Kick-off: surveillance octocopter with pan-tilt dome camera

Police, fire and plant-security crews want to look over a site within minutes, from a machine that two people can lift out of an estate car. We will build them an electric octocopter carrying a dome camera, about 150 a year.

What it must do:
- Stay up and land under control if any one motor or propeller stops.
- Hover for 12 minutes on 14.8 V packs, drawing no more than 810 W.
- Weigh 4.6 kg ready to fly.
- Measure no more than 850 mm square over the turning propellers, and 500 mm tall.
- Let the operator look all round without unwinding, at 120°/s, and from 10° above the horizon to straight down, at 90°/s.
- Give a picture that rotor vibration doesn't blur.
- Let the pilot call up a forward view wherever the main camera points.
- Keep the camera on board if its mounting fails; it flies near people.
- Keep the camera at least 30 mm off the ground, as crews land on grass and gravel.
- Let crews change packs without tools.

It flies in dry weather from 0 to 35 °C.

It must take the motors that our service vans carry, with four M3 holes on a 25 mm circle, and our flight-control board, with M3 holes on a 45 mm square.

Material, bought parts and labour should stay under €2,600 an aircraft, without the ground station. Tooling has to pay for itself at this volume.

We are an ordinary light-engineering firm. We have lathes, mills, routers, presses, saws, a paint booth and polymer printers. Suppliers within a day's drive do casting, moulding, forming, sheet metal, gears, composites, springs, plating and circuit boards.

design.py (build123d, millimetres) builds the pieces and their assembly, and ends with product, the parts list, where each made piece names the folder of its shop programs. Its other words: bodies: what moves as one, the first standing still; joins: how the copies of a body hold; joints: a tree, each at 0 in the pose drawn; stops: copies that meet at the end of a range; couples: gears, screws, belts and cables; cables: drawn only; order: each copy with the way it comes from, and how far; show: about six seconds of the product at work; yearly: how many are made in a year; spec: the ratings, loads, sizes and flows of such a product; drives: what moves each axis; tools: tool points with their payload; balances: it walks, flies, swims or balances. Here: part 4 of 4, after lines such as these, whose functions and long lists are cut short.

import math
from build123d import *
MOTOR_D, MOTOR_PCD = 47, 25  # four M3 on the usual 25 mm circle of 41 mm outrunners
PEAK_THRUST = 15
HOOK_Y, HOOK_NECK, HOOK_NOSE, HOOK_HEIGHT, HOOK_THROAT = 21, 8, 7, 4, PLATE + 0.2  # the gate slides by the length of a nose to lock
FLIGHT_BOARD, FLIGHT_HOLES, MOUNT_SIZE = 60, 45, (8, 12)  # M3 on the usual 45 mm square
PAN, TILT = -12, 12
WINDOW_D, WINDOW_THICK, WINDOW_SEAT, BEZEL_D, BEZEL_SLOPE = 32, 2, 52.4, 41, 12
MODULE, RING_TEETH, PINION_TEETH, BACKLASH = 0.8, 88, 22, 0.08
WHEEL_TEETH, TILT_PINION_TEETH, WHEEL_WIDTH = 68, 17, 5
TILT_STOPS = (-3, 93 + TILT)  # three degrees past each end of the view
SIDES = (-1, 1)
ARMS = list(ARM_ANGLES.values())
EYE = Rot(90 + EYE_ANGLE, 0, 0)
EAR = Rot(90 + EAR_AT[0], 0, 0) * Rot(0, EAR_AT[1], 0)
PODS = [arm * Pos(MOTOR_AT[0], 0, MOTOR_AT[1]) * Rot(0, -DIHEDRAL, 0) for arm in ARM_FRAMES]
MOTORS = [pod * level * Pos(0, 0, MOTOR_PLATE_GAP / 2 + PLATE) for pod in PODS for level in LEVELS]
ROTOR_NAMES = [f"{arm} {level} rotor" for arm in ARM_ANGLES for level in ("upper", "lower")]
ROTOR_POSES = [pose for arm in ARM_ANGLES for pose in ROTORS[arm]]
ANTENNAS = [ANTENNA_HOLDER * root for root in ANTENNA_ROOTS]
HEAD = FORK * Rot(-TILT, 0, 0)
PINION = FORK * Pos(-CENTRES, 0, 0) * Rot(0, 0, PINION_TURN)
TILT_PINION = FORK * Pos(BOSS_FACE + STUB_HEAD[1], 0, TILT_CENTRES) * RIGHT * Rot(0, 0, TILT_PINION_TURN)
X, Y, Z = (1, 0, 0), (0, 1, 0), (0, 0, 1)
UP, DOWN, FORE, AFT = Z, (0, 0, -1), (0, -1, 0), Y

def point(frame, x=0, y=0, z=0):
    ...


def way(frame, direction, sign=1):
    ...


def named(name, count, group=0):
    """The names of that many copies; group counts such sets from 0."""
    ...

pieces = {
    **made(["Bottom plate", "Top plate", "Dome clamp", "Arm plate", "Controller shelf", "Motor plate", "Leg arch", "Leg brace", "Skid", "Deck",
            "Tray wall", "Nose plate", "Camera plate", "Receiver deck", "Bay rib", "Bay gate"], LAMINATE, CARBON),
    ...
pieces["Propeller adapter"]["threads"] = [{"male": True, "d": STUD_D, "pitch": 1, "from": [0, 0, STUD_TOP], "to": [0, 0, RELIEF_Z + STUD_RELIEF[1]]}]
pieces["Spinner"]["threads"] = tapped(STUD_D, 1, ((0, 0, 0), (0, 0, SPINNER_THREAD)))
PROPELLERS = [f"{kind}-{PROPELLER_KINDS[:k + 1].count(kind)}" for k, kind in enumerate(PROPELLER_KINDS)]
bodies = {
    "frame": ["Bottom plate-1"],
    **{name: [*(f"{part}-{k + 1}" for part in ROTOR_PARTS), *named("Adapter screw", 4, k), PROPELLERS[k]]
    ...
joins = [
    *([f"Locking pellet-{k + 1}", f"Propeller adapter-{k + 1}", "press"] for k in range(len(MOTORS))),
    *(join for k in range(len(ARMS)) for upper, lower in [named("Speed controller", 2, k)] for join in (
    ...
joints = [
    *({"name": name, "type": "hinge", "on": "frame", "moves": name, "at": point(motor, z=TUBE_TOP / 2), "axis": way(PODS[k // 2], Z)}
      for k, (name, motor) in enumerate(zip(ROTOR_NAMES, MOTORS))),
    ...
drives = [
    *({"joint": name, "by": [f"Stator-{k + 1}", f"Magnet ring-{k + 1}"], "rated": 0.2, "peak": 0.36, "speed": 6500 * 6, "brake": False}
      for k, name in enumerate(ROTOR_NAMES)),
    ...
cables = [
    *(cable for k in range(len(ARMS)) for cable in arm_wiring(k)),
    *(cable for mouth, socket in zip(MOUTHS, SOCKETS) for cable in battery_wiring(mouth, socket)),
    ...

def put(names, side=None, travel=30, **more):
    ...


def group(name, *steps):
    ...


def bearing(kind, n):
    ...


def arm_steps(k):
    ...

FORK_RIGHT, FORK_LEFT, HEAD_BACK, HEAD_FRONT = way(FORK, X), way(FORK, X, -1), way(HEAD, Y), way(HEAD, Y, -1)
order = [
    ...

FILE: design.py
    group("legs", put("Leg arch-1"), put("Pack guide-3", AFT), put(named("Leg spacer", 6), AFT), put(named("Leg screw", 6), FORE), put(named("Leg brace", 4), AFT, 120),
          put(named("Corner block", 4), FORE), put(named("Arch screw", 4), AFT), put(named("Wall spacer", 2), FORE), put(named("Wall screw", 2), AFT),
          *(step for n, travel in ((1, 120), (3, 120), (2, 30), (4, 30)) for step in (
              group(f"clamp {n}", put(f"Skid clamp-{n}"), put(f"Clamp insert-{n}", DOWN)), put(f"@clamp {n}", AFT, travel))),
          group("rear arch", put("Leg arch-2"), put("Pack guide-4", FORE), put(named("Corner block", 4, 1), AFT), put(named("Arch screw", 4, 1), FORE)),
          put("@rear arch", AFT), put(named("Leg screw", 6, 1), AFT), put(named("Skid", 2), FORE, 300), put(named("Pinch screw", 4), UP),
          put(["Skid buffer-1", "Skid buffer-3"], FORE), put(["Skid buffer-2", "Skid buffer-4"], AFT),
          put("Diagonal brace-1", (-1, 0, 0)), put("Diagonal brace-2", X), put(named("Brace screw", 2), FORE), put(named("Brace screw", 2, 1), AFT),
          put(named("Brace nut", 2), AFT, 6), put(named("Brace nut", 2, 1), FORE, 6)),
    put("@legs", DOWN), put(named("Block screw", 4), UP),

    put("Tray wall-1", DOWN, 45), put(named("Wall screw", 2, 1), FORE),
    group("nose", put("Pilot camera-1"), put("Nose plate-1", FORE, 40), put(named("Nose screw", 2), FORE),
          put("Tray bracket-1", (-1, 0, 0)), put("Tray bracket-2", X),
          *(put(f"{name}-{n}", (side, 0, 0)) for n, side in enumerate(SIDES, 1) for name in ("Pilot washer", "Pilot screw"))),
    put(named("Bracket spacer", 2), DOWN), put("@nose", FORE), put(named("Hanger screw", 2), UP), put(named("Bracket nut", 2), DOWN, 6),
    group("deck", put("Deck-1"), put(named("Catch post", 3), DOWN), put(["Catch screw-4", "Catch screw-5"], UP), put(named("Corner block", 2, 8), DOWN),
          put(named("Floor screw", 3), UP), put("Battery pad-1", UP), put("Bay rib-1", UP), put("Grommet-7", UP), put("Camera plug-1", UP),
          put("Video transmitter-1", DOWN)),
    put("@deck", DOWN, 60), put(named("Block screw", 4, 1), DOWN), put(named("Bracket screw", 2), DOWN), put(named("Bracket nut", 2, 1), UP, 6),

    group("antennas", put("Antenna holder-1"), *(put(f"Control antenna-{n}", way(antenna, Z)) for n, antenna in enumerate(ANTENNAS, 1))),
    put("@antennas", DOWN), put(named("Antenna screw", 2), UP),

    *(step for k in range(len(ARMS)) for step in arm_steps(k)),
    group("avionics", put("Top plate-1"), put(named("Grommet", 4), UP), put(named("Position lamp", 2) + named("Status lamp", 2), DOWN),
          put(named("Rubber mount", 4), UP), put(named("Mount screw", 4), DOWN), put("Flight board-1", UP), put(named("Mount screw", 4, 1), UP),
          put("Control receiver-1", UP), put(named("Arm spacer", 4, 3), UP), put(named("Mast screw", 4), DOWN),
          put("Receiver deck-1", UP), put(named("Mast screw", 4, 1), UP), put("Satellite receiver-1", UP)),
    put("@avionics", UP, 40), put([f"Post screw-{n}" for n in range(13, 21)], UP),

    group("head", put("Head front-1"), put(named("Trunnion insert", 2), HEAD_BACK), put("Lens window-1", HEAD_FRONT),
          put("Light sensor-1", way(HEAD * EYE, Z)),
          put("Microphone-1", way(HEAD * EAR, Z)), put("Zoom module-1", HEAD_BACK, 70), put(named("Zoom screw", 4), HEAD_BACK)),
    group("head rear", put("Head rear-1"), put("Counterweight-1", HEAD_FRONT, 60), put("Weight screw-1", HEAD_FRONT, 60)),
    group("motor cheek", put("Motor cheek-1"), put(named("Cheek insert", 2), FORK_RIGHT), put("Home sensor-2", FORK_RIGHT)),
    # The tilt bearings are pressed on by their inner rings, and then slide into the cheeks
    group("stub", put("Tilt stub-1"), put(bearing("Tilt", 1), FORK_RIGHT)),
    group("wheel", put("Tilt wheel-1"), put(bearing("Tilt", 2), FORK_LEFT)),
    group("tilt motor", put(["Tilt motor-1", "Tilt motor shaft-1"]), put("Tilt pinion-1", FORK_LEFT), put("Pinion set screw-2", way(TILT_PINION, X), 6)),
    group("tilt", put("@head"), put("Bearing cheek-1", FORK_LEFT), put("@stub", FORK_LEFT), put("Stub set screw-1", HEAD_BACK),
          put("@motor cheek", FORK_RIGHT), put("@wheel", FORK_RIGHT), put("Tilt set screw-1", HEAD_BACK),
          put("@head rear", HEAD_BACK, 70), put(named("Head screw", 2), HEAD_BACK, 45),
          put("@tilt motor", FORK_RIGHT), put(named("Tilt motor screw", 2), FORK_RIGHT)),
    # The pan bearings are pressed on the bench, and never through their balls: the lower goes into the support ring by its outer ring, and onto the
    # spindle by its inner ring while the bore is open; the upper follows by both rings at once, with the flange and the support ring backed
    group("ring", put("Support ring-1"), put(bearing("Pan", 1), UP, 40)),
    group("spindle", put("Pan spindle-1"), put("@ring", UP, 40), put("Bearing sleeve-1", UP, 40), put(bearing("Pan", 2), UP), put("Spindle circlip-1", UP)),
    group("slip ring", put("Slip ring holder-1"), put(["Slip ring-1", "Slip ring rotor-1"], UP, 35), put(named("Slip ring screw", 3), UP)),
    # The slip ring's plug goes down the spindle and up through the platform while that is open below. The bush is clipped round its leads and pushed
    # onto its step, in view, before the slip ring is lowered. All plugs go into the board before the base covers it.
    group("camera", put("Pan platform-1"), put("Home sensor-1", UP),
          put(["Pan motor-1", "Pan motor shaft-1"], DOWN), put(named("Pan motor screw", 4), UP),
          put("Pan pinion-1", UP), put("Pinion set screw-1", way(PINION, X), 6), put("@spindle", UP, 40), put(named("Spindle screw", 3), DOWN),
          put("Drive bush-1", UP), put("@slip ring", UP, 35),
          put("@tilt", DOWN, 45), put(named("Cheek screw", 4), UP), put("Yoke cover-1", DOWN, 120), put(named("Cover screw", 4), UP),
          put("Camera board-1", UP), put(named("Camera board screw", 4), UP), put("Camera base-1", UP, 50), put("Base gasket-1", UP), put("Camera plate-1", UP),
          put(named("Ring screw", 3), UP), put(named("Rim screw", 4), UP)),
    put(named("Damper", 8), DOWN), put("@camera", DOWN, 40), put(named("Catch washer", 3), DOWN), put(named("Catch screw", 3), DOWN),

    put("Dome-1", UP, 80), put(named("Dome clamp", 4), UP), put(named("Dome screw", 4), UP),
    *(step for n, side in enumerate(SIDES, 1) for step in (
        put(f"Battery-{n}", (side, 0, 0), 160), group(f"gate {n}", put(f"Bay gate-{n}"), put(f"Gate pad-{n}", (-side, 0, 0))))),
    *(step for n, side in enumerate(SIDES, 1) for step in (
        put(f"@gate {n}", path=[[0, -side * HOOK_NOSE, 0], [0, 0, -HOOK_THROAT - HOOK_HEIGHT - 0.5], [side * 30, 0, 0]]), put(f"Gate screw-{n}", (side, 0, 0)),
        group(f"plug {n}", put(f"Battery plug-{n}"), put(f"Plug grip-{n}", (side, 0, 0))), put(f"@plug {n}", (side, 0, 0)))),
    *(put(name, way(motor, Z)) for k, motor in enumerate(MOTORS) for name in (PROPELLERS[k], f"Propeller washer-{k + 1}", f"Spinner-{k + 1}")),
]


def scene(turns, seconds, **camera):
    return {"move": {**{name: sense * 360 * turns for name, (_, sense) in zip(ROTOR_NAMES, ROTOR_POSES)}, **camera}, "seconds": seconds, "steady": True}


product = {
    "name": "RotorKonzept RKM 8X surveillance octocopter",
    "yearly": 150,
    "pieces": pieces,
    "bodies": bodies,
    "joins": joins,
    "joints": joints,
    "stops": [{"joint": "tilt", "at": end, "between": ["Head front-1", "Bearing cheek-1"]} for end in TILT_STOPS],
    "couples": [{"follows": "pinion", "drive": "pan", "ratio": RING_TEETH / PINION_TEETH, "between": ["Pan pinion-1", "Support ring-1"]},
                {"follows": "tilt pinion", "drive": "tilt", "ratio": -WHEEL_TEETH / TILT_PINION_TEETH, "between": ["Tilt pinion-1", "Tilt wheel-1"]}],
    "drives": drives,
    "tools": [{"on": "Head front-1", "at": point(HEAD, y=-WINDOW_SEAT), "payload_kg": 0}],
    "balances": True,
    "cables": cables,
    "order": order,
    "show": [scene(1, 1), scene(4, 1.5, pan=110, tilt=45), scene(8, 2, pan=-100, tilt=60), scene(10, 1, pan=0, tilt=90 + TILT), scene(12, 1, pan=0, tilt=0)],
    "spec": {"grams": 4600,
             "volts": 14.8, "watts": 810, "run_hours": 0.2,
             "mates": [["Motor base-1", f"PCD {MOTOR_PCD}"], ["Flight board-1", f"holes {FLIGHT_HOLES}"]],
             "loads": [{"on": f"Motor base-{k + 1}", "newtons": PEAK_THRUST, "way": way(PODS[k // 2], Z)} for k in range(len(MOTORS))]},
}
